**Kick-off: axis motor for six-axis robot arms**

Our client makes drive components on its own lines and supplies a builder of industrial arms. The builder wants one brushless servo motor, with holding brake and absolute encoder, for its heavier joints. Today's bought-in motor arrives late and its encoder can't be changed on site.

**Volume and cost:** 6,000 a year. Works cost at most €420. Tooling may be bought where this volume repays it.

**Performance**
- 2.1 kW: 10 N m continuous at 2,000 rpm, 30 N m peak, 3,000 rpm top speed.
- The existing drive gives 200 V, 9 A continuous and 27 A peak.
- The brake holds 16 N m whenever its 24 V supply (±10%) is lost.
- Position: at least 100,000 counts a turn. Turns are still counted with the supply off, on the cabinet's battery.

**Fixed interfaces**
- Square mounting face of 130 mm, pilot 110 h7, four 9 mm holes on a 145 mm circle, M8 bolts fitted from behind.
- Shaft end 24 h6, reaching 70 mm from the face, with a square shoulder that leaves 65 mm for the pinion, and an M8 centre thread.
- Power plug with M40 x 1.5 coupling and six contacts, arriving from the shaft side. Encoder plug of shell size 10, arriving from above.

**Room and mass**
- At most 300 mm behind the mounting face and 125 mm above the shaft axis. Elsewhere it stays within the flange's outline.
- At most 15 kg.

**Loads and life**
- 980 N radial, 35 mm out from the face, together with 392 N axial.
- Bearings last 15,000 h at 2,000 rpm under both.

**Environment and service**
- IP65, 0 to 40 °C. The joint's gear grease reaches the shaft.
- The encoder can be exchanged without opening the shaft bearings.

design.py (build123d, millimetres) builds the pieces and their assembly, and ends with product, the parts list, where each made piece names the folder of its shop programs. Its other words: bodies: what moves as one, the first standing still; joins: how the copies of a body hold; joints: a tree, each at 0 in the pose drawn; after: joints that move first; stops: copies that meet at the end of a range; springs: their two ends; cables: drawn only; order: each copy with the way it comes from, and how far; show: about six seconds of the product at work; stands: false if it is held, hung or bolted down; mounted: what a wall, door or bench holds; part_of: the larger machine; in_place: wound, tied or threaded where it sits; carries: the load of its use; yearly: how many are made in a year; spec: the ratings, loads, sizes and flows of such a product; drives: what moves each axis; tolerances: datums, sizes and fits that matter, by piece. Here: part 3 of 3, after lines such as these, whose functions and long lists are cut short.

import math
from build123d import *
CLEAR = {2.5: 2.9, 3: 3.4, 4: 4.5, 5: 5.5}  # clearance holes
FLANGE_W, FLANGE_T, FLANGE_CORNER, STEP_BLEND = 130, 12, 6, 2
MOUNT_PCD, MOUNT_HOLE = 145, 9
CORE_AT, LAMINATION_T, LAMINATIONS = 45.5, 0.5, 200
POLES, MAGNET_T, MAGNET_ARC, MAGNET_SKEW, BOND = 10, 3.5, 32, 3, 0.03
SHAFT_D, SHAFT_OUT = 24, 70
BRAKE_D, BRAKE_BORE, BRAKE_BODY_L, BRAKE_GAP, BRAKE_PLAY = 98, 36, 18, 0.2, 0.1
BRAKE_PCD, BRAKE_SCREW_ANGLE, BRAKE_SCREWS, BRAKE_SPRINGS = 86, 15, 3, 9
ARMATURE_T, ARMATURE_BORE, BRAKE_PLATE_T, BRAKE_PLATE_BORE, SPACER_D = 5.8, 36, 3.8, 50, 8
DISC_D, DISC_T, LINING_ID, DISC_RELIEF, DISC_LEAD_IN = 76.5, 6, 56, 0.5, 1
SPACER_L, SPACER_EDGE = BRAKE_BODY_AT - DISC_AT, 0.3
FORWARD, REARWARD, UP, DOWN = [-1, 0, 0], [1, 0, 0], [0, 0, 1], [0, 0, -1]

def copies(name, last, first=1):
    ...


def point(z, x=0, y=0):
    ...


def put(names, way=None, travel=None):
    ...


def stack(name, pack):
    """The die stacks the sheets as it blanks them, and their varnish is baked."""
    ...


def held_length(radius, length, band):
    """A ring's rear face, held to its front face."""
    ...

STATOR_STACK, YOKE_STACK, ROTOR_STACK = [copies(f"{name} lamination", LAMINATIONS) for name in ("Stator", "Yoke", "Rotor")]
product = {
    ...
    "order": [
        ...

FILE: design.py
        # The magnets go on unmagnetised; the rotor is magnetised and balanced once it is banded.
        {"group": "rotor", "steps": [
            put("Shaft-1"), put("Balance ring-1", REARWARD, 195),
            stack("front core", ROTOR_STACK[:LAMINATIONS // 2]), put("@front core", REARWARD, 190), put(copies("Magnet", POLES), REARWARD, 55),
            stack("rear core", ROTOR_STACK[LAMINATIONS // 2:]), put("@rear core", REARWARD, 140), put(copies("Magnet", 2 * POLES, POLES + 1), REARWARD, 55),
            put("Balance ring-2", REARWARD, 85), {"put": ["Magnet band-1"], "in_place": "wound"},
            put("Hub key-1", DOWN, 15), put("Brake hub-1", REARWARD, 70), put("Hub circlip-1", REARWARD, 50),
            put("Bearing retainer-1", FORWARD, 105), put(["Front bearing inner-1", "Front bearing outer-1"], FORWARD, 100), put("Front circlip-1", FORWARD, 85),
            {"group": "flange", "steps": [put("Front flange-1"), put("Front O-ring-1", REARWARD, 15)]},
            put("@flange", FORWARD, 100), put(copies("Retainer screw", 4), REARWARD, 15)]},
        # The friction disc is centred on an arbor while the brake's screws are tightened.
        {"group": "brake", "steps": [
            put("Brake body-1"), put("Brake coil-1", FORWARD, 20),
            put(copies("Brake spring", BRAKE_SPRINGS), FORWARD, 20), put(copies("Brake spacer", BRAKE_SCREWS), FORWARD, 10), put("Brake armature-1", FORWARD, 20),
            put("Friction disc-1", FORWARD, 15), put("Brake plate-1", FORWARD, 10), put(copies("Brake screw", BRAKE_SCREWS), FORWARD, 30)]},
        {"group": "bracket", "steps": [
            put("Rear bracket-1"), put("Rear O-ring-1", FORWARD, 10), put("Bearing cap-1", REARWARD, 10), put(["Cap screw-2", "Cap screw-4"], REARWARD, 12),
            put("Wave washer-1", FORWARD, 30), put("Bearing O-ring-1", FORWARD, 20)]},
        # The code disc is centred under a microscope before the board goes on its dowels; the finished encoder learns its last errors from a reference encoder.
        {"group": "encoder", "steps": [
            put("Encoder body-1"), put(copies("Board dowel", 2), REARWARD, 8), put("Encoder wave washer-1", FORWARD, 10),
            put(["Encoder bearing inner-1", "Encoder bearing outer-1"], FORWARD, 10), put(["Encoder bearing inner-2", "Encoder bearing outer-2"], REARWARD, 15),
            put("Encoder lamp-1", FORWARD, 15), put("Encoder shaft-1", REARWARD, 40), put("Code disc-1", REARWARD, 10), put("Count magnet-1", REARWARD, 10),
            {"group": "board", "steps": [put("Encoder board-1"), put("Photo sensor-1", FORWARD, 5), put("Encoder header-1", REARWARD, 5)]},
            put("@board", REARWARD, 10), put(copies("Encoder screw", 5, 3), REARWARD, 10), put("Encoder tether-1", FORWARD, 20), put(copies("Encoder screw", 2), FORWARD, 10)]},
        {"group": "cover", "steps": [put("Encoder cover-1"), put("Signal gasket-1", UP, 10), put("Signal receptacle-1", UP, 15), put(copies("Signal screw", 4), UP, 12)]},
        {"group": "box", "steps": [put("Power box-1"), put("Box label-1", [1, -1, 0], 5)]},
        {"group": "receptacle", "steps": [put("Power receptacle-1"), put("Power insert-1", REARWARD, 35)]},
        put("Frame-1"), put("@stator", REARWARD, 190), put("Grommet-1", UP, 10),
        # A fixture on the pilot holds the shaft's end true against the magnets' pull until the bracket is on.
        put("@rotor", FORWARD, 220), put(copies("Frame screw", 4), FORWARD, 30),
        # The brake's leads go through the window first, in plain sight; with 24 V on them the disc is free and finds the hub's teeth.
        put("@brake", REARWARD, 60), put(["Rear bearing inner-1", "Rear bearing outer-1"], REARWARD, 25),
        # Two guide studs in the brake's threads line it up with the bracket, and make way for the last two screws.
        put("@bracket", REARWARD, 30), put(copies("Frame washer", 4), REARWARD, 10), put(copies("Frame screw", 8, 5), REARWARD, 25),
        put(copies("Brake fixing screw", 4), REARWARD, 30), put("Lip seal-1", FORWARD, 80),
        put("@encoder", REARWARD, 20), put("Centre screw-1", REARWARD, 50), put(["Cap screw-1", "Cap screw-3"], REARWARD, 35), put("Encoder plug-1", REARWARD, 10),
        put("Cover gasket-1", REARWARD, 45), put("@cover", REARWARD, 45), put(copies("Lock washer", 4), REARWARD, 10), put(copies("Cover screw", 4), REARWARD, 15),
        put("Contact washer-1", UP, 10), put("Earth lug-1", UP, 10), put("Earth washer-1", UP, 10), put("Earth screw-1", UP, 15),
        # The six leads are drawn out through the front of the box. Their pins click into the insert there, in the open, and come out again with a release tool.
        put("Box gasket-1", UP, 10), put("@box", UP, 15), put(copies("Box washer", 4), UP, 50), put(copies("Box screw", 4), UP, 60),
        put("Power gasket-1", FORWARD, 10), put("@receptacle", FORWARD, 20), put(copies("Power screw", 4), FORWARD, 12),
        put("Rating plate-1", UP, 5),
    ],
    "show": [
        {"move": {"brake": BRAKE_GAP, "disc": BRAKE_GAP / 2}, "seconds": 0.5},
        {"move": {"shaft": 720}, "seconds": 2.5},
        {"move": {"shaft": -180}, "seconds": 2},
        {"move": {"shaft": 0}, "seconds": 1},
        {"move": {"brake": 0, "disc": 0}, "seconds": 0.5},
    ],
    # These three lengths set the brake's air gap.
    "tolerances": {
        "Brake spacer": held_length((CLEAR[4] + SPACER_D) / 4, SPACER_L, 0.02),
        "Friction disc": held_length((LINING_ID + DISC_D) / 4, DISC_T, 0.02),
        "Brake armature": held_length((ARMATURE_BORE + BRAKE_D) / 4, ARMATURE_T, 0.01),
    },
    "carries": [{"on": ["Shaft-1"], "newtons": 980}, {"on": ["Shaft-1"], "newtons": 392, "way": REARWARD}],
    "spec": {
        "grams": 13600,
        "size": [342, FLANGE_W, 176],
        "volts": 200, "watts": 2100, "ip": 65,
        "mates": [["Front flange-1", f"PCD {MOUNT_PCD}"]],
        "loads": [{"joint": "shaft", "newton_metres": 30}, {"on": "Shaft-1", "newtons": 980, "way": DOWN, "at": point(-SHAFT_OUT / 2)}],
    },
}
